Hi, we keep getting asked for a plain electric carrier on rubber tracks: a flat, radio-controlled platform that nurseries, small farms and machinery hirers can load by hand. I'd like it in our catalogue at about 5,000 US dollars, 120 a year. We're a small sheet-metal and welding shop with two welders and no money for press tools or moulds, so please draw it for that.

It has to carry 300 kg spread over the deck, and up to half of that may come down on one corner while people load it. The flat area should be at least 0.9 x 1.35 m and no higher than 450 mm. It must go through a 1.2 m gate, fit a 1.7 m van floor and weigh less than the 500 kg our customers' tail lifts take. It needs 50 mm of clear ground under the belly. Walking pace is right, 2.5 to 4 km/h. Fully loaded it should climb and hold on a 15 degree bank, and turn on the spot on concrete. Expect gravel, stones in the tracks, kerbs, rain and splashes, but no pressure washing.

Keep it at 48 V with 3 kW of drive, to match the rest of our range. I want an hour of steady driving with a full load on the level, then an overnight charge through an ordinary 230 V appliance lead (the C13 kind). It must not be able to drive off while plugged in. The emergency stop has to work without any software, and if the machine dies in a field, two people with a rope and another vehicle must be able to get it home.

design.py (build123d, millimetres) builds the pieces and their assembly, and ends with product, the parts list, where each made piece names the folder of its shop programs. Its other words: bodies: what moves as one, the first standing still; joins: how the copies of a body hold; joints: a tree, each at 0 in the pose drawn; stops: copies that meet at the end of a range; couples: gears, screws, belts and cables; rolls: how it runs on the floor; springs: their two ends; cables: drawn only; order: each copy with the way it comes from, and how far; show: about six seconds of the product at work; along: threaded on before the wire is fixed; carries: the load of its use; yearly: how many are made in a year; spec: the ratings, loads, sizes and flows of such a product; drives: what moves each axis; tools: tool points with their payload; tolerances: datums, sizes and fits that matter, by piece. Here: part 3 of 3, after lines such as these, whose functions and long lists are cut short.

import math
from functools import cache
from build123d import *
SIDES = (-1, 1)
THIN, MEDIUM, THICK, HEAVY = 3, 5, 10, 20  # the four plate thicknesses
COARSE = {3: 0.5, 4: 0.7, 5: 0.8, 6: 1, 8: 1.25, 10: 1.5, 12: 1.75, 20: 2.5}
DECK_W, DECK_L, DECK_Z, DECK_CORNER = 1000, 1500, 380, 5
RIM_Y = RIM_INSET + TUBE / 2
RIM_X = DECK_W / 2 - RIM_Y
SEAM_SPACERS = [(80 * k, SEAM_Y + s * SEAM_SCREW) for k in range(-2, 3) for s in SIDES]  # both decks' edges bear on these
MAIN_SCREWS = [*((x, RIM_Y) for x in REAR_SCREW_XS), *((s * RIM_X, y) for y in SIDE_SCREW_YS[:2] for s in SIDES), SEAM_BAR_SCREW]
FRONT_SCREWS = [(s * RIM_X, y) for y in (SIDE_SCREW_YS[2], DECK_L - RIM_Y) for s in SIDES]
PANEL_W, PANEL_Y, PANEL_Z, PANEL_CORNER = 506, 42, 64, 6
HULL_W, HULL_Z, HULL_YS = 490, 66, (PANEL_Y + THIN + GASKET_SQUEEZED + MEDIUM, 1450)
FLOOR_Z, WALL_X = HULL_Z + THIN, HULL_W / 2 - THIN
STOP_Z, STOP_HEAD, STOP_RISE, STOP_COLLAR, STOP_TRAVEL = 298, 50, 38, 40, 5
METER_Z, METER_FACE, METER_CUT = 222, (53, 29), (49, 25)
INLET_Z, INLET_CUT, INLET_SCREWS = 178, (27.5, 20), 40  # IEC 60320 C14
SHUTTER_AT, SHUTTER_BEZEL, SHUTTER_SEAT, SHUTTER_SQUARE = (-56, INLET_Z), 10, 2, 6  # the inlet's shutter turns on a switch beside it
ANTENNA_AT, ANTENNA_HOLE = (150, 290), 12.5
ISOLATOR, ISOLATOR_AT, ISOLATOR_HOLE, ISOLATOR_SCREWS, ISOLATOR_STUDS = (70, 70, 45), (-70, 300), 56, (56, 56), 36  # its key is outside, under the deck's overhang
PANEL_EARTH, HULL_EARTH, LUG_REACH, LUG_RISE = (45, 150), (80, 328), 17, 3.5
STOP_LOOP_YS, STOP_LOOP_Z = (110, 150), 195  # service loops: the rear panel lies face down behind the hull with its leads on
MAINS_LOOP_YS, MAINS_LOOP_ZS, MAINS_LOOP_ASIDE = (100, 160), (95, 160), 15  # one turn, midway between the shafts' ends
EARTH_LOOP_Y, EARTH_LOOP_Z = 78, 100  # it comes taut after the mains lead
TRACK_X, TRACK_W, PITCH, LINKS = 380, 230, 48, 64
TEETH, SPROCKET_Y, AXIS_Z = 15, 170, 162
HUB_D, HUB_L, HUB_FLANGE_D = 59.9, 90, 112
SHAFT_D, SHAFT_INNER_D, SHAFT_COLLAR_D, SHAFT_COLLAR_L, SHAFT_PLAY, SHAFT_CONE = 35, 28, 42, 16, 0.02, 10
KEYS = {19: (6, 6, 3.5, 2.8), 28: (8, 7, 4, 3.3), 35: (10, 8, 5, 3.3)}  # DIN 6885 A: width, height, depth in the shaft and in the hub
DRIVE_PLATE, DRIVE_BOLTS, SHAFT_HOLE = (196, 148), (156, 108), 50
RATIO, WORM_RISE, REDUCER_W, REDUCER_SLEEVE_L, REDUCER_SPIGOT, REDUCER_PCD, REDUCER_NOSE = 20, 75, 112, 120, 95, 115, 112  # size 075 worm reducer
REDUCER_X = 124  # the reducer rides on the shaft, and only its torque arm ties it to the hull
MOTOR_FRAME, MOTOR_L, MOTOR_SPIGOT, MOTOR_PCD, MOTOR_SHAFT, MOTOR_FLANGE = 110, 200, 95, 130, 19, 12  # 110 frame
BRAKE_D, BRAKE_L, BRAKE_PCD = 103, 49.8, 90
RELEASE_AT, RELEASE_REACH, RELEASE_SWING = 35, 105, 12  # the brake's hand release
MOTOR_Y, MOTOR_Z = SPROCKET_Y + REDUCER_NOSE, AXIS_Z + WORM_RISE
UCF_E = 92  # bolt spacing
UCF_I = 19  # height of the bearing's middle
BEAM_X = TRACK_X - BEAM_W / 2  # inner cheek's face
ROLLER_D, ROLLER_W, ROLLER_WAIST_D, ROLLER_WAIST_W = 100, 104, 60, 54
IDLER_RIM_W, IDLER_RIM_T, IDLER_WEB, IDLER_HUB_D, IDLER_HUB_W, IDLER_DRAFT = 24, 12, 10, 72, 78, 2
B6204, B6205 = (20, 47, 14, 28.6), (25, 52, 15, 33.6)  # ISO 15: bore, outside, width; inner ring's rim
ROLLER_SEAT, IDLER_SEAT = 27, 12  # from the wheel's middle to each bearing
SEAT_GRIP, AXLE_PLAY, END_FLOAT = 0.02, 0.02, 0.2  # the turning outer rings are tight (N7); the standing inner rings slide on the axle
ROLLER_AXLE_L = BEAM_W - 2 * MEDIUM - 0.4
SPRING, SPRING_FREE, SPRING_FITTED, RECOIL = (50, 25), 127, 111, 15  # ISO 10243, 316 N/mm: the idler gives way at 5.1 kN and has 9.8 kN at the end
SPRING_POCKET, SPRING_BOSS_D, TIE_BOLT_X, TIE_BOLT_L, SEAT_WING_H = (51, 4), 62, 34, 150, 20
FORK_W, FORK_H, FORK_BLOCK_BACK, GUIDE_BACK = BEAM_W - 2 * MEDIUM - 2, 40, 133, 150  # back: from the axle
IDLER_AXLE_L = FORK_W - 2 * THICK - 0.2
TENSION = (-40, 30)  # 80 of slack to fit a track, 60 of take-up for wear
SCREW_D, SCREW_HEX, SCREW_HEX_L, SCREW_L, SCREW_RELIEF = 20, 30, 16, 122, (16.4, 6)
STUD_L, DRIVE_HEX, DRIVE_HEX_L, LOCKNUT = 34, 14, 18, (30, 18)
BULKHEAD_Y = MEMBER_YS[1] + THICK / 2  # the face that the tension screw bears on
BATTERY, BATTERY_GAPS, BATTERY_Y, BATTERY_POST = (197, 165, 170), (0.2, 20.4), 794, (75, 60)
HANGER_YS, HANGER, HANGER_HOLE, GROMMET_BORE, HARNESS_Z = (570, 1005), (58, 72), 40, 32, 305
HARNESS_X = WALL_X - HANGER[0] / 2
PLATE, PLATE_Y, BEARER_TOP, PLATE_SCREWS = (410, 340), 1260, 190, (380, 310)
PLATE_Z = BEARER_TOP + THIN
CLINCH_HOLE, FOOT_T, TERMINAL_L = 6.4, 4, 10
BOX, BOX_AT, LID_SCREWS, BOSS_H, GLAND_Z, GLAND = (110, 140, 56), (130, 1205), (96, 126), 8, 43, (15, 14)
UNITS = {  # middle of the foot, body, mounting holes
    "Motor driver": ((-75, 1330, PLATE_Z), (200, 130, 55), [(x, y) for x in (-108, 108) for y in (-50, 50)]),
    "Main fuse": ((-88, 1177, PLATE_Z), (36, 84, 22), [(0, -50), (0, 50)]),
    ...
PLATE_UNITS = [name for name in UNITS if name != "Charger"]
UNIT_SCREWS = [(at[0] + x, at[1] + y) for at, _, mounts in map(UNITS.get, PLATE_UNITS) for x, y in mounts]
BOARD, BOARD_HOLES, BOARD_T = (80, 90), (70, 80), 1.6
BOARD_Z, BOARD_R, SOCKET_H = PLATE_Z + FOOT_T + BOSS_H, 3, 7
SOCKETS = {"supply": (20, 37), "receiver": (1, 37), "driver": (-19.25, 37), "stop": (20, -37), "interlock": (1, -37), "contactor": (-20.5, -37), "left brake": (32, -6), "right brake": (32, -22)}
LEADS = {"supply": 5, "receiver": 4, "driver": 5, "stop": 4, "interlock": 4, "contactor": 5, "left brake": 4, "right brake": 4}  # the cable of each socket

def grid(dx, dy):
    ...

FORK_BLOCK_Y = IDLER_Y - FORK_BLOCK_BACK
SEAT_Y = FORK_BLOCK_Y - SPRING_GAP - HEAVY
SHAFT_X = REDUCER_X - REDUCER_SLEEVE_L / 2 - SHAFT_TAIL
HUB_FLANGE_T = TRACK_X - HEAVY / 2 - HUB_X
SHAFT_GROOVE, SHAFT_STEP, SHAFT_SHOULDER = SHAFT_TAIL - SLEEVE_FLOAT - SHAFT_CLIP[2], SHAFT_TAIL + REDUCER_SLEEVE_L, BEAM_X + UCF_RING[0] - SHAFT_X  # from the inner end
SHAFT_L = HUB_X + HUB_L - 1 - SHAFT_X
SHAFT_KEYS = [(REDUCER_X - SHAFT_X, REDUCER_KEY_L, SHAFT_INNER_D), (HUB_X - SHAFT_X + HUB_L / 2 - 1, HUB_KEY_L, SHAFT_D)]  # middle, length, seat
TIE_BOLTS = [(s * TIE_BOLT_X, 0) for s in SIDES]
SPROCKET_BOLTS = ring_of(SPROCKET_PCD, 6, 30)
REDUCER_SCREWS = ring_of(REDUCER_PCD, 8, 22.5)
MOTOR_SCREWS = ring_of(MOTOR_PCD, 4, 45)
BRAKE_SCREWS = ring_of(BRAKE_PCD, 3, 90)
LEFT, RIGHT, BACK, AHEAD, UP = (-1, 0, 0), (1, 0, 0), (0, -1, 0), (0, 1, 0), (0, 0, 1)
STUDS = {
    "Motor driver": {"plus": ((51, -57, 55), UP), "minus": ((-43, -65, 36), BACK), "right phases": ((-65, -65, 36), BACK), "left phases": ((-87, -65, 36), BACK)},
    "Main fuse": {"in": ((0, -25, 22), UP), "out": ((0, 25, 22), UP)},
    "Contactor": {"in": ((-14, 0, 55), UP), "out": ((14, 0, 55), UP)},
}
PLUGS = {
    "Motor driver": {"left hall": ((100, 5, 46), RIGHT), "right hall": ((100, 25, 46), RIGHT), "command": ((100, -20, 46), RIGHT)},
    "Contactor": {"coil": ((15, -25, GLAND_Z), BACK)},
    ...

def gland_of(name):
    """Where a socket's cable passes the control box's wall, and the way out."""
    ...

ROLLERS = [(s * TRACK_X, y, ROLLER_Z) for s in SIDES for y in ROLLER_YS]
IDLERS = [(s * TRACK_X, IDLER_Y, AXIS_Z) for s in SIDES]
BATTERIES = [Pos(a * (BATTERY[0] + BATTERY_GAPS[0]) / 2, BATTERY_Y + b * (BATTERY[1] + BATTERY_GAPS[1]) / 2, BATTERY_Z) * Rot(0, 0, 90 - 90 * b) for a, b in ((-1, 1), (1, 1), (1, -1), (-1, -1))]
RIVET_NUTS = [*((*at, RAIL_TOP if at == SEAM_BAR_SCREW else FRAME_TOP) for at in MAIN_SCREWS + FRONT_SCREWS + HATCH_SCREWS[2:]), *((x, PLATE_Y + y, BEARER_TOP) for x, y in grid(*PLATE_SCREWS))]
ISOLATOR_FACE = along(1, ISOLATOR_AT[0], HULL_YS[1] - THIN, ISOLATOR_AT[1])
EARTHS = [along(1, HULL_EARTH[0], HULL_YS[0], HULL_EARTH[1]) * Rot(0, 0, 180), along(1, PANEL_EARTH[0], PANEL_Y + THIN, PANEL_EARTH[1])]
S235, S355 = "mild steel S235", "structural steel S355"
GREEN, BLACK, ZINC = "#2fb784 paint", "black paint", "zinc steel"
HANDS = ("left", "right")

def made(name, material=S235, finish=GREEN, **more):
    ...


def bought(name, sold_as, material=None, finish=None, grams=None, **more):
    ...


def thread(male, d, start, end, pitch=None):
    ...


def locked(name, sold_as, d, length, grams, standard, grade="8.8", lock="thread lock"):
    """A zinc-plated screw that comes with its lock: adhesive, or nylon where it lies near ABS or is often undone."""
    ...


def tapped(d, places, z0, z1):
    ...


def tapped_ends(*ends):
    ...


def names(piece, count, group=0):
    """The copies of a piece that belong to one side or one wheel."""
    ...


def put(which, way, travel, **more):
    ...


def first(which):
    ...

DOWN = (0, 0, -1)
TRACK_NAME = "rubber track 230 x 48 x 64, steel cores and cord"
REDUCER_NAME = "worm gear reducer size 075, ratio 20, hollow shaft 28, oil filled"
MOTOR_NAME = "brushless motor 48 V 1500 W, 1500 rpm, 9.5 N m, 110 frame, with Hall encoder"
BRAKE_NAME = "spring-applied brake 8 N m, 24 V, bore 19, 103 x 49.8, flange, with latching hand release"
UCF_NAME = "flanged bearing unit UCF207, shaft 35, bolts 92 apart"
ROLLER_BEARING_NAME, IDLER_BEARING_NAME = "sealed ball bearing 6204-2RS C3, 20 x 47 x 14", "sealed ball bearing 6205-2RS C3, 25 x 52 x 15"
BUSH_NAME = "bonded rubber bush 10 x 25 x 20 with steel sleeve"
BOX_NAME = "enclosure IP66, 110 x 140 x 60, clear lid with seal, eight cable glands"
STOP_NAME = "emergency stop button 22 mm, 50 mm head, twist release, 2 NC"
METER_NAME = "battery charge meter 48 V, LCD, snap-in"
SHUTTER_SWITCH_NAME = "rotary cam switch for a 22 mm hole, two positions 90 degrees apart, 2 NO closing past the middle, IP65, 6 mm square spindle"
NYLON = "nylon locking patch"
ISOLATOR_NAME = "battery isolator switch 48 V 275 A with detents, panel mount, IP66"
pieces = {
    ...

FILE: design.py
    **made("Left beam", finish=BLACK),
    **made("Right beam", finish=BLACK),
    **made("Bearing plate", S355, BLACK, threads=tapped(12, grid(UCF_E, UCF_E), THICK, 0)),
    **made("Bulkhead", finish=BLACK),
    **made("Beam wall", finish=BLACK),
    **made("Top slide", "HDPE", "white plastic"),
    **made("Roller", "steel C45", BLACK),
    **made("Roller axle", "steel C45", ZINC, threads=tapped_ends(-ROLLER_AXLE_L / 2, ROLLER_AXLE_L / 2)),
    **made("Idler", "ductile iron", BLACK),
    **made("Idler axle", "steel C45", ZINC, threads=tapped_ends(-IDLER_AXLE_L / 2, IDLER_AXLE_L / 2)),
    **made("Fork arm", finish=ZINC, threads=tapped(12, [(-GUIDE_BACK, 0)], THICK / 2, -THICK / 2)),
    **made("Fork block", S355, ZINC, threads=tapped(10, TIE_BOLTS, HEAVY, 0)),
    **made("Spring seat", S355, ZINC, threads=tapped(SCREW_D, [(0, 0)], HEAVY - SPRING_POCKET[1], 0)),
    **made("Guide bush", "free-cutting steel 11SMnPb30", ZINC),
    **made("Tension screw", "steel C45", ZINC, threads=[thread(True, SCREW_D, (0, 0, SCREW_L), (0, 0, SCREW_HEX_L + SCREW_RELIEF[1])), thread(True, SCREW_D, (0, 0, -STUD_L), (0, 0, -SCREW_RELIEF[1]))]),
    **made("Sprocket", "steel C45", BLACK),
    **made("Sprocket hub", "steel C45", ZINC, threads=tapped(10, SPROCKET_BOLTS, HUB_FLANGE_T, 0)),
    **made("Drive shaft", "alloy steel 42CrMo4", ZINC, threads=tapped_ends(SHAFT_L)),
    **made("End washer", finish=ZINC),
    **made("Drive plate", S355, ZINC, threads=tapped(10, grid(*DRIVE_BOLTS), THICK, 0) + tapped(12, grid(UCF_E, UCF_E), THICK, 0)),
    **made("Torque arm", finish=ZINC),
    **made("Battery mat", "rubber EPDM", "black rubber"),
    **made("Battery pad", "foam", "black foam"),
    **made("Battery clamp", finish=ZINC),
    **made("Electrics plate", "aluminium 5052-H32", "aluminium"),
    **made("Control board", "FR4", "green"),
    **bought("Left track", TRACK_NAME, "rubber NR", "black rubber", 26000),
    **bought("Right track", TRACK_NAME, "rubber NR", "black rubber", 26000),
    **bought("Reducer housing", REDUCER_NAME, "aluminium A380", "blue paint", 5000, threads=[
        *(t for s in SIDES for t in tapped(8, REDUCER_SCREWS, s * REDUCER_W / 2, s * (REDUCER_W / 2 - 14))),
        *(thread(False, 8, (WORM_RISE + x, REDUCER_NOSE, z), (WORM_RISE + x, REDUCER_NOSE - 14, z)) for x, z in MOTOR_SCREWS)]),
    **bought("Reducer wheel", REDUCER_NAME, "steel hub with bronze rim", "bright steel", 2800),
    **bought("Reducer worm", REDUCER_NAME, "case-hardening steel 16MnCr5", "bright steel", 1200),
    **bought("Motor stator", MOTOR_NAME, "aluminium and electrical steel", BLACK, 5600, threads=tapped(5, BRAKE_SCREWS, MOTOR_L, MOTOR_L - 14)),
    **bought("Motor rotor", MOTOR_NAME, "steel with magnets", "bright steel", 2600),
    **bought("Brake body", BRAKE_NAME, S235, ZINC, 1750),
    **bought("Brake disc", BRAKE_NAME, "steel hub, aluminium disc with linings", "black linings", 140),
    **bought("Brake release", BRAKE_NAME, S235, ZINC, 110),
    **bought("Torque bush", BUSH_NAME, "rubber NR", "black rubber", 7),
    **bought("Torque bush sleeve", BUSH_NAME, S235, ZINC, 11),
    **bought("Recoil spring", f"die spring ISO 10243 yellow, {SPRING[0]} x {SPRING[1]}, free length {SPRING_FREE}, 316 N/mm", "spring steel", "yellow paint", 950),
    **bought("Flange bearing housing", UCF_NAME, "cast iron", "blue paint", 1020),
    **bought("Flange bearing outer ring", UCF_NAME, "bearing steel 100Cr6 with rubber seals", "bright steel", 264),
    **bought("Flange bearing inner ring", UCF_NAME, "bearing steel 100Cr6", "bright steel", 216),
    **bought("Roller bearing inner ring", ROLLER_BEARING_NAME, "bearing steel 100Cr6", "bright steel", 33),
    **bought("Roller bearing outer ring", ROLLER_BEARING_NAME, "bearing steel 100Cr6", "bright steel", 73),
    **bought("Idler bearing inner ring", IDLER_BEARING_NAME, "bearing steel 100Cr6", "bright steel", 43),
    **bought("Idler bearing outer ring", IDLER_BEARING_NAME, "bearing steel 100Cr6", "bright steel", 85),
    **bought("Shaft circlip", "shaft circlip DIN 471 28 x 1.5, groove 26.6 x 1.6", "spring steel", "blackened spring steel", 3),
    **bought("Roller circlip", "bore circlip DIN 472 47 x 1.75, groove 49.5 x 1.85", "spring steel", "blackened spring steel", 6.5),
    **bought("Idler circlip", "bore circlip DIN 472 52 x 2, groove 55 x 2.15", "spring steel", "blackened spring steel", 8.2),
    **bought("Roller seal", "rotary shaft seal 20 x 47 x 7, type AS, nbr", "rubber", "black rubber", 19),
    **bought("Idler seal", "rotary shaft seal 25 x 52 x 7, type AS, nbr", "rubber", "black rubber", 22),
    **bought("Reducer key", "round-ended key 8 x 7 x 100, DIN 6885 A", "steel C45", "bright steel", 43),
    **bought("Hub key", "round-ended key 10 x 8 x 80, DIN 6885 A", "steel C45", "bright steel", 49),
    **locked("Beam bolt", "hex flange bolt", 12, 25, 46, "DIN 6921"),
    **locked("Roller bolt", "hex flange bolt", 12, 25, 46, "DIN 6921"),
    **locked("Hub bolt", "hex flange bolt", 12, 25, 46, "DIN 6921"),
    **locked("Idler bolt", "hex flange bolt", 12, 40, 57, "DIN 6921"),
    **locked("Guide bolt", "hex flange bolt", 12, 25, 46, "DIN 6921"),
    **locked("Torque bolt", "hex flange bolt", 10, 35, 35, "DIN 6921"),
    **bought("Tie bolt", f"socket cap screw M10 x {TIE_BOLT_L}, class 12.9, zinc flake, ISO 4762, thread lock", "steel, class 12.9", ZINC, 98, threads=[thread(True, 10, (0, 0, 32 - TIE_BOLT_L), (0, 0, -TIE_BOLT_L))]),
    **bought("Tie nut", "ISO4035 M10"),
    **bought("Beam dowel", "ISO2338 10x24"),
    **locked("Sprocket bolt", "hexagon bolt", 10, 30, 28, "ISO 4017"),
    **locked("Bearing bolt", "hexagon bolt", 12, 30, 41, "ISO 4017"),
    **bought("Drive bolt", "ISO4017 M10x30"),
    **bought("Drive nut", "serrated flange nut M10, class 8, zinc plated, DIN 6923", "steel, class 8", ZINC, 13, threads=tapped(10, [(0, 0)], 0, 10)),
    **bought("Locknut", "ISO4032 M20"),
    **locked("Reducer screw", "socket cap screw", 8, 20, 13, "ISO 4762"),
    **locked("Motor screw", "socket cap screw", 8, 25, 15, "ISO 4762"),
    **locked("Brake screw", "socket cap screw", 5, 60, 10, "ISO 4762"),
    **bought("Slide screw", "TAPPING 6.3x25"),
    **locked("Deck screw", "button head screw", 8, 20, 9, "ISO 7380", "10.9", lock=NYLON),
    **locked("Hatch screw", "button head screw", 8, 20, 9, "ISO 7380", "10.9", lock=NYLON),
    **locked("Plate screw", "button head screw", 8, 20, 9, "ISO 7380", "10.9", lock=NYLON),
    **locked("Panel screw", "button head screw", 5, 12, 2.4, "ISO 7380", "10.9", lock=NYLON),
    **locked("Isolator screw", "button head screw", 5, 12, 2.4, "ISO 7380", "10.9", lock=NYLON),
    **locked("Charger screw", "button head screw", 5, 12, 2.4, "ISO 7380", "10.9", lock=NYLON),
    **bought("Hatch spacer", "ISO7089 M10"),
    **bought("Panel spacer", "ISO7089 M10"),
    **bought("Seam spacer", "ISO7089 M10"),
    **bought("Inlet screw", "ISO10642 M3x12", finish=ZINC),
    **bought("Inlet nut", "ISO10511 M3"),
    **bought("Earth stud", "earthing weld stud M5 x 12 with 12 flange, steel 4.8, copper plated", S235, "copper plated steel", 2.4, threads=[thread(True, 5, (0, 0, 2), (0, 0, 12))]),
    **bought("Earth lug", "toothed ring terminal M5 for 1.5 mm2", "copper", "tinned copper", 1.5),
    **bought("Earth nut", "ISO7040 M5"),
    **locked("Clamp bolt", "hexagon bolt", 8, 170, 60, "DIN 933", lock=NYLON),
    **bought("Clamp washer", "ISO7089 M8"),
    **locked("Unit screw", "pan head screw", 5, 10, 3, "ISO 14583", lock=NYLON),
    **locked("Board screw", "pan head screw", 3, 6, 0.7, "ISO 14583", lock=NYLON),
    **locked("Lid screw", "pan head screw", 4, 12, 1.8, "ISO 14583", lock=NYLON),
    **bought("Clinch nut", "CLINCH M5"),
    **bought("Rivet nut", "blind rivet nut M8, closed end, countersunk head, sheet 1.5-3.5, steel", ZINC, ZINC, 8, threads=tapped(8, [(0, 0)], -5, -20.5)),
    **bought("Vent", "louvred snap-in vent plug for a 50 hole, 3 mm panel", "PA6", "black plastic", 7),
    **bought("Grommet", "rubber grommet, open, 40 x 32, 3 mm panel", "rubber EPDM", "black rubber", 6),
    **bought("Battery", "sealed lead battery 12 V 45 Ah, M6 terminals, carrying handle", "ABS", "dark grey plastic", 13500),
    **bought("Motor driver", "dual-channel brushless motor driver 48 V, 2 x 60 A, 2 x 100 A peak, IP65, with 24 V enable input", "aluminium 6063-T6", "black anodised aluminium", 2200),
    **bought("Main fuse", "covered fuse holder with 200 A 58 V bolt-down fuse", "PA6-GF30 V0", "black plastic", 150),
    **bought("Isolator", ISOLATOR_NAME, "PA6-GF30 V0", "black plastic", 260, threads=tapped(5, grid(*ISOLATOR_SCREWS), 0, -12)),
    **bought("Isolator key", ISOLATOR_NAME, "PA6-GF30 V0", "red plastic", 25),
    **bought("Contactor", "sealed DC contactor 48 V 250 A, coil 24 V 8 W, with auxiliary contact", "PA6-GF30 V0", "black plastic", 450),
    **bought("Precharge resistor", "wirewound resistor 100 ohm 50 W, aluminium housed", "aluminium 6063-T6", "aluminium", 35),
    **bought("Charger", "on-board lead battery charger, 230 V to 48 V 6 A, 350 W, isolated, IP66, fused input, interlock relay", "aluminium A380", "aluminium", 2300),
    **bought("Control box", BOX_NAME, "PC", "grey plastic", 220, threads=tapped(3, grid(*BOARD_HOLES), FOOT_T + BOSS_H, FOOT_T) + tapped(4, grid(*LID_SCREWS), BOX[2], BOX[2] - 10)),
    **bought("Control box lid", BOX_NAME, "PC", "clear", 70),
    **bought("Fuse block", "blade fuse block 58 V with return bus, 10 A charge and 5 A control fuses", "PA6-GF30 V0", "black plastic", 90),
    **bought("Converter", "DC converter 48 V to 24 V 5 A, potted", "aluminium A380", "aluminium", 300),
    **bought("Radio receiver", "radio receiver 2.4 GHz 5 V, serial output, external antenna socket, as a set with its paired hand transmitter", "ABS", "black plastic", 25),
    **bought("Antenna", "puck antenna 2.4 GHz, M12 stud", "ASA", "black plastic", 45, threads=[thread(True, 12, (0, 0, 0), (0, 0, -14))]),
    **bought("Antenna nut", "ISO4035 M12"),
    **bought("Emergency stop button body", STOP_NAME, "zinc", "dark grey metal", 40, threads=[thread(True, 22, (0, 0, -13), (0, 0, -0.5), 1.5)]),
    **bought("Emergency stop button head", STOP_NAME, "PA6", "#f5303a plastic", 24),
    **bought("Emergency stop button nut", STOP_NAME, "PA6", "grey plastic", 4, threads=[thread(False, 22, (0, 0, -THIN - 6), (0, 0, -THIN), 1.5)]),
    **bought("Emergency stop button contacts", STOP_NAME, "PA6", "grey plastic", 28),
    **bought("Charge meter", METER_NAME, "ABS", "black plastic", 20),
    **bought("Meter display", METER_NAME, "glass", "grey plastic", 2),
    **bought("Charging inlet", "IEC appliance inlet C14, 10 A, screwed, 6.3 mm tabs", "PA6", "black plastic", 12),
    **bought("Shutter switch body", SHUTTER_SWITCH_NAME, "PA6", "black plastic", 12, threads=[thread(True, 22, (0, 0, -13), (0, 0, -0.5), 1.5)]),
    **bought("Shutter switch spindle", SHUTTER_SWITCH_NAME, S235, ZINC, 15, threads=tapped(4, [(0, 0)], SHUTTER_SEAT + THIN - 0.2, -6)),
    **bought("Shutter switch nut", SHUTTER_SWITCH_NAME, "PA6", "grey plastic", 4, threads=[thread(False, 22, (0, 0, -THIN - 6), (0, 0, -THIN), 1.5)]),
    **bought("Shutter switch contacts", SHUTTER_SWITCH_NAME, "PA6", "grey plastic", 28),
    **locked("Shutter screw", "pan head screw", 4, 10, 1.6, "ISO 14583", lock=NYLON),
}

bodies = {"chassis": ["Hull tub-1"], "stop head": ["Emergency stop button head-1"], "isolator key": ["Isolator key-1"], "shutter": ["Shutter switch spindle-1", "Inlet shutter-1", "Shutter screw-1"]}
joints = [
    {"name": "stop", "type": "slide", "on": "chassis", "moves": "stop head", "at": [0, PANEL_Y - STOP_RISE, STOP_Z], "axis": AHEAD, "range": [0, STOP_TRAVEL], "holds_by": ["Emergency stop button head-1", "Emergency stop button body-1"]},
    {"name": "isolator", "type": "hinge", "on": "chassis", "moves": "isolator key", "at": [ISOLATOR_AT[0], HULL_YS[1] + THIN, ISOLATOR_AT[1]], "axis": AHEAD, "range": [0, 90], "holds_by": ["Isolator key-1", "Isolator-1"]},
    {"name": "shutter", "type": "hinge", "on": "chassis", "moves": "shutter", "at": [SHUTTER_AT[0], PANEL_Y - SHUTTER_BEZEL, SHUTTER_AT[1]], "axis": AHEAD, "range": [0, 90], "holds_by": ["Shutter switch spindle-1", "Shutter switch body-1"]},
]
joins, couples, stops, springs, drives, wheels = [], [], [], [], [], []


def join(how, one, *others):
    joins.extend([one, other, how] for other in others)


def hinge(name, at, axis, members, on="chassis", **more):
    bodies[name] = members
    joints.append({"name": name, "type": "hinge", "on": on, "moves": name, "at": list(at), "axis": list(axis), **more})


def slide(name, at, members, on, travel, **more):
    hinge(name, at, AHEAD, members, on, type="slide", range=list(travel), **more)


def wheel_steps(kind, k):
    """Each bearing is pressed home on its shoulder by its outer ring, with the axle slid in between; the seals stop on the circlips."""
    inner, outer, clips, seals = (names(f"{kind} {part}", 2, k) for part in ("bearing inner ring", "bearing outer ring", "circlip", "seal"))
    join("press", f"{kind}-{k + 1}", *outer, *seals)
    join("snap", f"{kind}-{k + 1}", *clips)
    ends = list(enumerate((LEFT, RIGHT)))
    return {"group": f"{kind.lower()} {k + 1}", "steps": [
        first(f"{kind}-{k + 1}"),
        put([inner[0], outer[0]], LEFT, 50),
        put(clips[0], LEFT, 30),
        put(f"{kind} axle-{k + 1}", RIGHT, 130),
        put([inner[1], outer[1]], RIGHT, 50),
        put(clips[1], RIGHT, 30),
        *(put(seals[e], way, 30) for e, way in ends)]}


# MIG fillets throughout; the rim's caps and top faces are ground flush, and the rails' strips and the deck's ribs are stitched on.
join("weld", "Hull tub-1", "Rear frame-1", "Front wall-1", "Battery tray-1", *(c for kind in ("Cross member", "Plate bearer", "Charger rail", "Tow eye", "Deck rail") for c in names(kind, 2)), *names("Cable hanger", 4))
join("weld", "Cross member-1", *names("Torque lug", 2))
join("weld", "Battery tray-1", "Battery divider-1")
join("weld", "Rear rim-1", *names("Side rim", 2), *names("Deck rail", 2), *names("Rim cap", 2))
join("weld", "Front rim-1", *names("Side rim", 2), *names("Deck rail", 2), *names("Rim cap", 2, 1))
join("weld", "Rear frame-1", "Cross bar-2", "Earth stud-1")
join("weld", "Cross bar-3", "Front wall-1")
join("weld", "Main deck-1", *names("Deck rib", 3))
join("weld", "Rear panel-1", "Earth stud-2")
join("glue", "Hatch-1", "Hatch gasket-1", *names("Hatch spacer", 4))
join("glue", "Rear panel-1", "Panel gasket-1", *names("Panel spacer", 6))
join("glue", "Seam bar-1", "Deck gasket-1", *names("Seam spacer", len(SEAM_SPACERS)))
join("glue", "Battery tray-1", *names("Battery mat", 2), *names("Battery pad", 4))
join("snap", "Charge meter-1", "Rear panel-1")
join("snap", "Hull tub-1", *names("Vent", 4))
join("press", "Electrics plate-1", *names("Clinch nut", len(UNIT_SCREWS)))
joins += [[f"Grommet-{k + 1}", f"Cable hanger-{k + 1}", "snap"] for k in range(4)]
joins += [[f"Beam dowel-{k + 1}", f"End plate-{k + 1}", "press"] for k in range(4)]
hatch_nuts = [f"Rivet nut-{len(RIVET_NUTS) + k}" for k in (1, 2)]
join("crimp", "Front deck-1", *hatch_nuts)
for k, (x, y, z) in enumerate(RIVET_NUTS):
    if z == BEARER_TOP:
        carrier = f"Plate bearer-{1 + (y > PLATE_Y)}"
    else:
        carrier = {RIM_Y: "Rear rim-1", DECK_L - RIM_Y: "Front rim-1"}.get(y) or {-RIM_X: "Side rim-1", 0: "Seam bar-1", RIM_X: "Side rim-2"}[x]
    join("crimp", carrier, f"Rivet nut-{k + 1}")

order = [
    first("Hull tub-1"),
    put("Battery tray-1", UP, 320),
    put("Battery divider-1", UP, 320),
    put(names("Charger rail", 2), UP, 320),
    put(names("Cross member", 2), RIGHT, 650),
    put(names("End plate", 2), LEFT, 30),
    put(names("End plate", 2, 1), RIGHT, 30),
    put(names("Torque lug", 2), UP, 260),
    put(names("Tow eye", 2), AHEAD, 130),
    put(names("Plate bearer", 2), UP, 200),
    put(names("Cable hanger", 4), UP, 100),
    put("Rear frame-1", BACK, 30),
    {"put": ["Earth stud-1"], "path": [[0, 20, 0], [0, 0, 40]]},
    put("Front wall-1", AHEAD, 100),
    {"group": "deck frame", "steps": [
        first("Rear rim-1"),
        put(names("Deck rail", 2), AHEAD, 30),
        put([*names("Cross bar", 3), "Seam bar-1"], UP, 50),
        put(names("Outrigger", 6), UP, 50),
        put(names("Side rim", 2), UP, 50),
        put("Front rim-1", AHEAD, 30),
        put(names("Rim cap", 4) + names("Rail strip", 2), UP, 50)]},
    put("@deck frame", UP, 60),
    put(names("Rivet nut", len(RIVET_NUTS)), UP, 200),
    put(names("Grommet", 4), BACK, 20),
    *({"put": [part], "path": [[0, 30, 0], [0, 0, 90]]} for part in ("Earth lug-1", "Earth nut-1")),
]

for k, (s, hand) in enumerate(zip(SIDES, HANDS)):
    n, out, inward, x = k + 1, (s, 0, 0), (-s, 0, 0), s * TRACK_X
    beam, track, sprocket, seat, fork = f"{hand.title()} beam-1", f"{hand.title()} track-1", f"{hand} sprocket", f"{hand} tension", f"{hand} recoil"
    one = lambda *kinds: [f"{kind}-{n}" for kind in kinds]
    rollers = range(4 * k, 4 * k + 4)
    outer_bearing, inner_bearing = ([f"Flange bearing {part}-{i}" for part in ("housing", "outer ring", "inner ring")] for i in (n, n + 2))

    hinge(sprocket, (x, SPROCKET_Y, AXIS_Z), LEFT, one("Sprocket", "Sprocket hub", "Drive shaft", "Shaft circlip", "Reducer key", "Hub key", "End washer", "Hub bolt", "Reducer wheel") + [outer_bearing[2], inner_bearing[2]] + names("Sprocket bolt", 6, k))
    hinge(f"{hand} rotor", (s * REDUCER_X, MOTOR_Y, MOTOR_Z), AHEAD, one("Motor rotor", "Reducer worm", "Brake disc"))
    couples.append({"follows": f"{hand} rotor", "drive": sprocket, "ratio": RATIO, "between": one("Reducer worm", "Reducer wheel"), "unit": True})
    drives.append({"joint": sprocket, "by": one("Motor stator", "Motor rotor"), "rated": 150, "peak": 400, "speed": 450, "brake": True})  # 9.5 and 25 N m x 20 x 0.8: 1.3 kN a track at 3.2 km/h
    hinge(f"{hand} brake release", (s * REDUCER_X, MOTOR_Y + MOTOR_L + RELEASE_AT, MOTOR_Z), (0, 0, s), one("Brake release"), range=[0, RELEASE_SWING], holds_by=one("Brake release", "Brake body"))

    unlocked = {f"{hand} locknut": 90}
    bushes = names("Guide bush", 2, k) + names("Guide bush", 2, k + 2)
    slide(seat, (x, SEAT_Y, AXIS_Z), one("Spring seat"), "chassis", TENSION, after=unlocked)
    slide(fork, IDLERS[k], one("Fork block", "Idler axle") + bushes + [c for kind in ("Fork arm", "Tie bolt", "Tie nut", "Idler bolt", "Guide bolt", "Idler bearing inner ring") for c in names(kind, 2, k)], seat, (-RECOIL, 0))
    stops += [{"joint": seat, "at": end, "between": [bushes[1], beam]} for end in TENSION]
    stops += [{"joint": fork, "at": end, "between": [f"{kind}-{2 * n}", f"Spring seat-{n}"]} for end, kind in ((-RECOIL, "Fork arm"), (0, "Tie bolt"))]
    springs.append({"copy": f"Recoil spring-{n}", "from": [seat, [x, SEAT_Y + HEAVY - SPRING_POCKET[1], AXIS_Z]], "to": [fork, [x, FORK_BLOCK_Y + SPRING_POCKET[1], AXIS_Z]]})
    hinge(f"{hand} tension screw", (x, BULKHEAD_Y, AXIS_Z), BACK, one("Tension screw"), range=[360 * end / COARSE[SCREW_D] for end in TENSION], holds_by=one("Locknut", "Bulkhead"), after=unlocked)
    hinge(f"{hand} locknut", (x, BULKHEAD_Y - THICK, AXIS_Z), BACK, one("Locknut"), on=f"{hand} tension screw", type="screw", pitch=COARSE[SCREW_D], range=[0, 360 * (STUD_L - THICK) / COARSE[SCREW_D]], comes_out=True)
    couples.append({"follows": seat, "drive": f"{hand} tension screw", "ratio": COARSE[SCREW_D] / 360, "between": one("Spring seat", "Tension screw")})

    turning = lambda kind, i: [f"{kind}-{i + 1}", *(c for part in ("bearing outer ring", "circlip", "seal") for c in names(f"{kind} {part}", 2, i))]
    hinge(f"{hand} idler", IDLERS[k], LEFT, turning("Idler", k), on=fork)
    couples.append({"follows": f"{hand} idler", "drive": sprocket, "between": one("Idler", "Sprocket"), "belt": track})
    wheels.append([sprocket, f"Sprocket-{n}"])
    for i in rollers:
        hinge(f"{hand} roller {i % 4 + 1}", ROLLERS[i], LEFT, turning("Roller", i))
        couples.append({"follows": f"{hand} roller {i % 4 + 1}", "drive": sprocket, "between": [f"Roller-{i + 1}", f"Sprocket-{n}"], "belt": track})  # they roll on the lower run at 2.3 times the sprocket's speed

    join("weld", f"Deck rail-{n}", f"Rail strip-{n}", *names("Cross bar", 3), "Seam bar-1", *names("Outrigger", 3, k))
    join("weld", f"Side rim-{n}", *names("Outrigger", 3, k))
    join("weld", f"Cross member-{n}", f"End plate-{n}", f"End plate-{n + 2}")
    join("weld", beam, *one("Bearing plate", "Bulkhead"), *names("Beam wall", 2, k))
    join("weld", f"Fork block-{n}", *names("Fork arm", 2, k))
    join("press", *one("Torque arm", "Torque bush"))
    join("snap", *one("Drive shaft", "Shaft circlip"))

    order += [
        put(names("Vent", 2, k) + names("Beam dowel", 2, k), out, 30),
        {"group": f"{hand} inner bearing", "steps": [
            first(f"Drive plate-{n}"),
            put(names("Drive bolt", 4, k), inward, 40),
            put(inner_bearing, inward, 30),
            put(names("Bearing bolt", 4, k + 2), inward, 40)]},
        {"put": [f"@{hand} inner bearing"], "path": [[-s * 64, 0, 0], [0, 0, 340]]},
        put(names("Drive nut", 4, k), out, 25),
        {"group": f"{hand} drive", "steps": [
            first(f"Torque arm-{n}"),
            put(one("Torque bush", "Torque bush sleeve"), out, 25),
            put(one("Reducer housing", "Reducer wheel", "Reducer worm"), inward, 40),
            put(names("Reducer screw", 8, k), out, 30),
            put(one("Motor stator", "Motor rotor"), AHEAD, 60),
            put(names("Motor screw", 4, k), AHEAD, 40),
            put(one("Brake body", "Brake disc", "Brake release"), AHEAD, 50),
            put(names("Brake screw", 3, k), AHEAD, 70)]},
        {"put": [f"@{hand} drive"], "path": [[-s * 15, 0, 0], [0, 0, 340]]},
        {"group": f"{hand} shaft", "steps": [first(f"Drive shaft-{n}"), put(one("Reducer key"), UP, 20)]},
        put(f"@{hand} shaft", out, 210),
        put(one("Shaft circlip"), inward, 15),
        {"put": one("Torque bolt"), "path": [[-s * 165, 0, 0], [0, 0, 300]]},
        *(wheel_steps("Roller", i) for i in rollers),
        wheel_steps("Idler", k),
        {"group": f"{hand} fork", "steps": [
            first(f"Fork block-{n}"),
            put(names("Fork arm", 2, k), UP, 50),
            put(one("Recoil spring"), BACK, 120),
            put(one("Spring seat"), BACK, 30),
            put(names("Tie bolt", 2, k), BACK, 160),
            put(names("Tie nut", 2, k), AHEAD, 20),
            put(one("Tension screw"), BACK, 60),
            put(f"@idler {n}", AHEAD, 140)]},
        {"group": f"{hand} beam", "steps": [
            first(beam),
            put(one("Bearing plate"), inward, 20),
            put(one("Bulkhead") + names("Beam wall", 2, k), DOWN, 150),
            put(one("Top slide"), UP, 20),
            put(names("Slide screw", 3, k), DOWN, 150),
            put(f"@{hand} fork", AHEAD, 450),
            put(one("Locknut"), BACK, 45),
            *(put(four[e::2], way, 45) for four in (bushes, names("Idler bolt", 2, k) + names("Guide bolt", 2, k)) for e, way in enumerate((LEFT, RIGHT))),
            *(put(f"@roller {i + 1}", DOWN, 90) for i in rollers),
            *(put([names("Roller bolt", 2, i)[e] for i in rollers], way, 30) for e, way in enumerate((LEFT, RIGHT)))]},
        put(f"@{hand} beam", out, 160),
        put(names("Beam bolt", 8, k), out, 150),
        put(outer_bearing, out, 140),  # it finds its place on the shaft, and is bolted there
        put(names("Bearing bolt", 4, k), out, 40),
        put(one("Hub key"), UP, 15),
        put(one("Sprocket hub"), out, 100),
        put(one("End washer"), out, 20),
        put(one("Hub bolt"), out, 35),
        put(one("Sprocket"), out, 110),
        put(names("Sprocket bolt", 6, k), out, 40),
        {"put": [track], "in_place": "wound"},  # an endless track, levered over sprocket and idler with the fork drawn back
    ]

order += [
    {"group": "electrics", "steps": [
        first("Electrics plate-1"),
        put(names("Clinch nut", len(UNIT_SCREWS)), DOWN, 20),
        put([f"{name}-1" for name in PLATE_UNITS], UP, 30),
        put(names("Unit screw", len(UNIT_SCREWS)), UP, 100),
        put("Control board-1", UP, 60),
        put(names("Board screw", 4), UP, 60),
        put("Control box lid-1", UP, 20),
        put(names("Lid screw", 4), UP, 20)]},
    put("Charger-1", UP, 320),
    put(names("Charger screw", 4), UP, 320),
    put("Antenna-1", AHEAD, 30),
    put("Antenna nut-1", BACK, 20),
    put("@electrics", UP, 200),
    put(names("Plate screw", 4), UP, 200),
    {"put": ["Isolator-1", "Isolator key-1"], "path": [[0, -60, 0], [0, 0, 130]]},
    put(names("Isolator screw", 4), AHEAD, 60),
    {"put": names("Battery mat", 2), "path": [[0, 0, 30], [0, 30, 0], [0, 0, 320]]},
    *(put(pad, way, 20) for pad, way in zip(names("Battery pad", 4), (BACK, RIGHT, AHEAD, LEFT))),
    *({"put": [battery], "path": [[0, 0, 25], [0, 60, 0], [0, 0, 320]]} for battery in names("Battery", 2, 1)),
    *(put(battery, UP, 320) for battery in names("Battery", 2)),
    put("Battery clamp-1", UP, 150),
    put(names("Clamp washer", 2), UP, 150),
    put(names("Clamp bolt", 2), UP, 320),
    {"group": "panel", "steps": [
        first("Rear panel-1"),
        put(["Earth stud-2", "Panel gasket-1"], AHEAD, 20),
        put(names("Panel spacer", 6) + ["Earth lug-2"], AHEAD, 20),
        put("Earth nut-2", AHEAD, 20),
        put(["Emergency stop button body-1", "Emergency stop button head-1"], BACK, 30),
        put("Emergency stop button nut-1", AHEAD, 20),
        put("Emergency stop button contacts-1", AHEAD, 20),
        put(["Charge meter-1", "Meter display-1"], BACK, 30),
        put("Charging inlet-1", BACK, 35),
        put(names("Inlet screw", 2), BACK, 20),
        put(names("Inlet nut", 2), AHEAD, 15),
        put(["Shutter switch body-1", "Shutter switch spindle-1"], BACK, 30),
        put("Shutter switch nut-1", AHEAD, 20),
        put("Shutter switch contacts-1", AHEAD, 20),
        put("Inlet shutter-1", BACK, 20),
        put("Shutter screw-1", BACK, 20)]},
    put("@panel", BACK, 100),
    put(names("Panel screw", 6), BACK, 60),
    put("Deck gasket-1", UP, 30),
    put(names("Seam spacer", len(SEAM_SPACERS)), UP, 30),
    {"group": "main deck", "steps": [first("Main deck-1"), put(names("Deck rib", 3), DOWN, 20)]},
    put("@main deck", UP, 50),
    {"group": "front deck", "steps": [first("Front deck-1"), put(hatch_nuts, UP, 20)]},
    put("@front deck", UP, 30),
    put(names("Deck screw", len(MAIN_SCREWS + FRONT_SCREWS)), UP, 30),
    {"group": "hatch", "steps": [first("Hatch-1"), put("Hatch gasket-1", DOWN, 20), put(names("Hatch spacer", 4), DOWN, 20)]},
    put("@hatch", UP, 30),
    put(names("Hatch screw", 4), UP, 30),
]


def cable(d, colour, *points):
    """A cable on the chassis along straight runs, with bends of three and a half diameters' radius where they meet."""
    points = [Vector(p) for p in points]
    runs = [b - a for a, b in zip(points, points[1:])]
    through = [(points[0], runs[0])]
    for corner, come, go in zip(points[1:], runs, runs[1:]):
        cut = 3.5 * d * math.tan(math.radians(come.get_angle(go)) / 2)
        through += [(corner - come.normalized() * cut, come), (corner + go.normalized() * cut, go)]
    through.append((points[-1], runs[-1]))
    return {"d": d, "finish": f"{colour} rubber", "through": [["chassis", [round(v, 1) for v in at], [round(v, 3) for v in way.normalized()]] for at, way in through]}


def lead(name, terminal, out):
    """A terminal's tip, and the corner that far out of it."""
    at, way = {**STUDS.get(name, {}), **PLUGS.get(name, {})}[terminal]
    tip = Vector(UNITS[name][0]) + at + Vector(way) * TERMINAL_L
    return [tip, tip + Vector(way) * out]


def ring_lug(name, terminal, way):
    """The side of an upright stud."""
    return lead(name, terminal, 0)[0] + Vector(way) * 8 - (0, 0, 4)


def isolator_stud(side):
    return (ISOLATOR_FACE * Pos(0, side * ISOLATOR_STUDS / 2, -ISOLATOR[2] - TERMINAL_L)).position


def earth_lug(k, out):
    return [(EARTHS[k] * Pos(LUG_REACH + reach, 0, LUG_RISE)).position for reach in (0, out)]


def socket(name, out):
    """From a socket of the board up and through its gland, to the corner that far outside."""
    (x, y), (at, way), box = SOCKETS[name], gland_of(name), Vector(*BOX_AT, PLATE_Z)
    return [box + (x, y, FOOT_T + BOSS_H + BOARD_T + SOCKET_H), box + (x, y, GLAND_Z), box + at + Vector(way) * (GLAND[1] + out)]


def post(battery, pole, way):
    """The side of a battery's post; pole is -1 for plus and 1 for minus."""
    return (BATTERIES[battery] * Pos(pole * BATTERY_POST[0], BATTERY_POST[1], BATTERY[2] + 6)).position + Vector(way) * 8


def harness(side, dx, dz, start=HANGER_YS[0] - 25):
    """One place in the bundle that runs through the hangers of one wall."""
    return [Vector(side * HARNESS_X + dx, y, HARNESS_Z + dz) for y in (start, HANGER_YS[1] + 30)]


def motor_box(side, dx, out):
    tip = Vector(side * REDUCER_X + dx, MOTOR_Y + 90, MOTOR_Z + MOTOR_FRAME / 2 + 13)
    return [tip, tip + (0, out, 0)]


def brake_lead(side, out):
    tip = Vector(side * REDUCER_X, MOTOR_Y + MOTOR_L + 21, MOTOR_Z + BRAKE_D / 2)
    return [tip, tip + (0, 0, out)]


def into_harness(tip, loop_y, side, dx, dz):
    """From a terminal in a service loop up and over the reducer, into one place of a bundle."""
    tip, end = Vector(tip), harness(side, dx, dz)[1]
    return [tip, (tip.X, loop_y, tip.Z), (tip.X, loop_y, end.Z), (end.X, loop_y, end.Z), end]


def arch(d, colour, one, other):
    return cable(d, colour, *one, *other[::-1])


def to_board(name, colour, out, *points):
    return cable(LEADS[name], colour, *points, *socket(name, out)[::-1])


def stop_loop(x, y, z):
    """From the stop button's contacts down, up again and across to the right bundle."""
    (near, far), end = STOP_LOOP_YS, harness(1, 9, 0)[1]
    return [(x, y, z), (x, near, z), (x, near, STOP_LOOP_Z), (x, far, STOP_LOOP_Z), (x, far, end.Z), (end.X, far, end.Z), end]


def mains_loop(x, y, z):
    """From the inlet's tabs through one full turn to the charger."""
    (near, far), (low, high), aside = MAINS_LOOP_YS, MAINS_LOOP_ZS, x + MAINS_LOOP_ASIDE
    return [(x, y, z), (x, near, z), (aside, far, z), (aside, far, low), (x, near, low), (x, near, high), *lead("Charger", "mains", 35)[::-1]]


def earth_loop(x, y, z):
    """From the inlet's earth tab down, across and up to the hull's stud."""
    lug, below = earth_lug(0, 28)
    return [(x, y, z), (x, EARTH_LOOP_Y, z), (x, EARTH_LOOP_Y, EARTH_LOOP_Z), (lug.X, EARTH_LOOP_Y, EARTH_LOOP_Z), below, lug]


POWER_D, PHASE_D, INLET_TABS_Y = 11, 12, PANEL_Y + 24

# 230 V, 2 A: charging inlet > charger, which is isolated and has its own fuse, so the inlet's pins are dead once the lead is out.
#   Hull and rear panel each have an earth wire to a stud of their own.
# 48 V, 6 A: charger > fuse block > battery side of the isolator. On mains the charger's relay closes the board's interlock, which blocks driving.
# 48 V, 200 A: four batteries in series > main fuse > isolator > contactor > motor driver, in 35 mm2; the driver feeds each motor
#   (36 A rated, 95 A peak) through its 3 x 6 mm2 phase cable and reads it through its five-core Hall cable.
#   100 ohm across the contactor charge the driver's capacitors within 3 s of switching on, and pass 0.5 A at most.
# 48 V, 5 A: isolator > fuse block > converter and charge meter. With the isolator off, only the charger is on the batteries.
# 24 V, 5 A: converter > control board > both contacts of the stop button > both of the shutter's switch > the driver's enable, contactor coil (0.33 A) and both brakes (1.04 A each).
#   Each coil has a transistor and a 28 V clamp on the board. Pressing the stop disables the driver, drops the contactor and closes the brakes
#   within 0.04 s, without software; the board reads the contactor's auxiliary contact and does not start again on a welded one.
#   To tow a dead machine, the rear panel is unscrewed and laid down on its leads, and both brakes are released by hand.
# 5 V, 0.1 A: control board > its controller and the radio receiver; serial lines to receiver and driver; coaxial lead to the antenna.
#   The receiver is bought as a set with its hand transmitter, which is supplied loose. The controller's firmware is not part of this design.
# Each lead ends in a ring lug under a boot or in a keyed plug, and is tied at the hangers; these are not drawn
cables = [
    cable(POWER_D, "red", post(0, 1, RIGHT), post(1, -1, LEFT)),
    cable(POWER_D, "red", post(1, 1, BACK), post(2, -1, AHEAD)),
    cable(POWER_D, "red", post(2, 1, LEFT), post(3, -1, RIGHT)),
    cable(POWER_D, "red", post(0, -1, AHEAD), post(0, -1, AHEAD) + (0, 35, 0), ring_lug("Main fuse", "in", BACK) - (0, 55, 0), ring_lug("Main fuse", "in", BACK)),
    cable(POWER_D, "red", *lead("Main fuse", "out", 75), isolator_stud(-1)),
    cable(POWER_D, "red", isolator_stud(1), *lead("Contactor", "in", 42)[::-1]),
    cable(POWER_D, "red", ring_lug("Contactor", "out", AHEAD), ring_lug("Motor driver", "plus", BACK)),
    cable(POWER_D, "black", post(3, 1, LEFT), post(3, 1, LEFT) - (40, 0, 0), post(3, 1, LEFT) + (-40, 120, 0), *harness(-1, 0, -9.5, 930), *lead("Motor driver", "minus", 102)[::-1]),
    cable(PHASE_D, "orange", *motor_box(-1, -12, 25), *harness(-1, -7, 1, 480), *lead("Motor driver", "left phases", 30)[::-1]),
    cable(PHASE_D, "orange", *motor_box(1, -12, 105), *harness(-1, 7, 1, 477), *lead("Motor driver", "right phases", 35)[::-1]),
    cable(5, "grey", *motor_box(-1, 12, 35), (205, 407, 328), *harness(1, -5, 9)[:1], (208, 1335, 314), (55, 1335, 314), *lead("Motor driver", "left hall", 20)[::-1]),
    cable(5, "grey", *motor_box(1, 12, 25), *harness(1, 5, 9, 470)[:1], (218, 1355, 314), (55, 1355, 314), *lead("Motor driver", "right hall", 20)[::-1]),
    to_board("left brake", "black", 23, *brake_lead(-1, 16.5), *harness(1, -9, 0, 540)[:1], (204, 1199, HARNESS_Z)),
    to_board("right brake", "black", 17, *brake_lead(1, 16.5), (HARNESS_X, 503, HARNESS_Z), (HARNESS_X, 1183, HARNESS_Z)),
    to_board("stop", "yellow", 12, *stop_loop(0, PANEL_Y + 47, STOP_Z + 5)),
    cable(LEADS["stop"], "yellow", (-19, PANEL_Y + 30, STOP_Z - 5), (SHUTTER_AT[0], PANEL_Y + 30, STOP_Z - 5), (SHUTTER_AT[0], PANEL_Y + 30, SHUTTER_AT[1] + 9.8)),
    to_board("interlock", "grey", 25, *into_harness(lead("Charger", "interlock", 0)[0], 215, 1, 0, -9)),
    to_board("contactor", "black", 22, *lead("Contactor", "coil", 26)),
    to_board("supply", "black", 21, *lead("Converter", "out", 45), (150, 1310, 280)),
    to_board("receiver", "grey", 18, *lead("Radio receiver", "serial", 38)),
    to_board("driver", "grey", 21, lead("Motor driver", "command", 0)[0]),
    cable(7, "black", *mains_loop(-7, INLET_TABS_Y, INLET_Z - 2)),
    cable(3, "green", *earth_loop(0, INLET_TABS_Y, INLET_Z + 2)),
    cable(3, "green", (0, INLET_TABS_Y - 3, INLET_Z + 5), (0, INLET_TABS_Y - 3, INLET_Z + 20), *earth_lug(1, 31)[::-1]),
    cable(6, "black", *into_harness(lead("Charger", "output", 0)[0], 210, -1, 3.5, 11), *lead("Fuse block", "charger", 83)[::-1]),
    cable(4, "black", *into_harness((-15, PANEL_Y + 18, METER_Z), 100, -1, -4, 11)[:-1], (-217, 1075, 316), *lead("Fuse block", "meter", 83)[::-1]),
    cable(3, "red", ring_lug("Contactor", "in", AHEAD), *lead("Precharge resistor", "in", 35)[::-1]),
    cable(3, "red", ring_lug("Contactor", "out", RIGHT), ring_lug("Contactor", "out", RIGHT) + (14, 0, 0), *lead("Precharge resistor", "out", 35)[::-1]),
    cable(3, "red", ring_lug("Main fuse", "out", RIGHT), (9, 1208, 221), (9, 1208, 250), *lead("Fuse block", "charge feed", 17)[::-1]),
    cable(3, "red", ring_lug("Contactor", "in", BACK), ring_lug("Contactor", "in", BACK) - (0, 13, 0), *lead("Fuse block", "control feed", 21)[::-1]),
    cable(3, "black", lead("Motor driver", "minus", 0)[0] + (0, 5, 8), lead("Motor driver", "minus", 0)[0] + (0, 5, 45), *lead("Fuse block", "return", 41)[::-1]),
    arch(5, "black", lead("Fuse block", "converter", 62), lead("Converter", "in", 60)),
    cable(3, "black", *lead("Radio receiver", "antenna", 45), (ANTENNA_AT[0], 1415, ANTENNA_AT[1]), (ANTENNA_AT[0], HULL_YS[1] - 14, ANTENNA_AT[1])),
]

# Seats are drawn in the middle of their bands. The shaft slides into its bearings, the reducer and the hub; the keys are tight in it.
shaft_seats = [[(SHAFT_PLAY - d) / 2, 0, x - SHAFT_X] for d, x in ((SHAFT_D, BEAM_X + UCF_I), (SHAFT_D, WALL_X - THICK - UCF_I), (SHAFT_INNER_D, REDUCER_X))]
keyway_flanks = [[seat / 2 - KEYS[seat][2] / 2, s * KEYS[seat][0] / 2, middle] for middle, _, seat in SHAFT_KEYS for s in SIDES]
tolerances = {
    "Sprocket hub": {"general": "ISO 2768-mK", "features": [{"at": [-SHAFT_D / 2, 0, HUB_L / 2], "size": "H7", "ra": 1.6}]},
    "Drive shaft": {"general": "ISO 2768-mK", "datums": [[-(SHAFT_D + SHAFT_COLLAR_D) / 4, 0, SHAFT_SHOULDER], shaft_seats[0]], "features": [*({"at": at, "size": "js6", "ra": 0.8} for at in shaft_seats), *({"at": at, "place": 0.025} for at in keyway_flanks)]},
}
for kind, bearing, seat, width in (("Roller", B6204, ROLLER_SEAT, ROLLER_W), ("Idler", B6205, IDLER_SEAT, IDLER_HUB_W)):
    middles = [s * (seat + bearing[2] / 2) for s in SIDES]
    bores = [[(bearing[1] - SEAT_GRIP) / 2, 0, z] for z in middles]
    tolerances[kind] = {"general": "ISO 2768-mK", "datums": [[bearing[1] / 2 + 4, 0, width / 2], bores[1]], "features": [{"at": at, "size": "JS7", "ra": 1.6} for at in bores]}
    tolerances[f"{kind} axle"] = {"general": "ISO 2768-mK", "features": [{"at": [(bearing[0] - AXLE_PLAY) / 2, 0, z], "size": "js6", "ra": 0.8} for z in middles]}

product = {
    "name": "Radio-controlled rubber tracked chassis platform, outdoor load carrier vehicle",
    "yearly": 120,
    "pieces": pieces,
    "bodies": bodies,
    "joins": joins,
    "joints": joints,
    "stops": stops,
    "couples": couples,
    "springs": springs,
    "drives": drives,
    "rolls": {"along": AHEAD, "wheels": wheels},  # it runs on its tracks, which travel with the sprockets, and steers by their difference
    "tools": [{"on": "Main deck-1", "at": [0, DECK_L / 2, DECK_Z], "payload_kg": 300}],
    "carries": [{"on": ["Main deck-1", "Front deck-1"], "newtons": 3000}],
    "cables": cables,
    "tolerances": tolerances,
    "order": order,
    "show": [
        {"move": {"roll": 900}, "seconds": 2.5},
        {"move": {"roll": 0}, "seconds": 2.5},
        {"move": {"stop": STOP_TRAVEL}, "seconds": 0.5},
        {"move": {"stop": 0}, "seconds": 0.5},
    ],
    "spec": {"size": [DECK_L, DECK_W, None], "grams": 400000, "volts": 48, "watts": 3000},
}
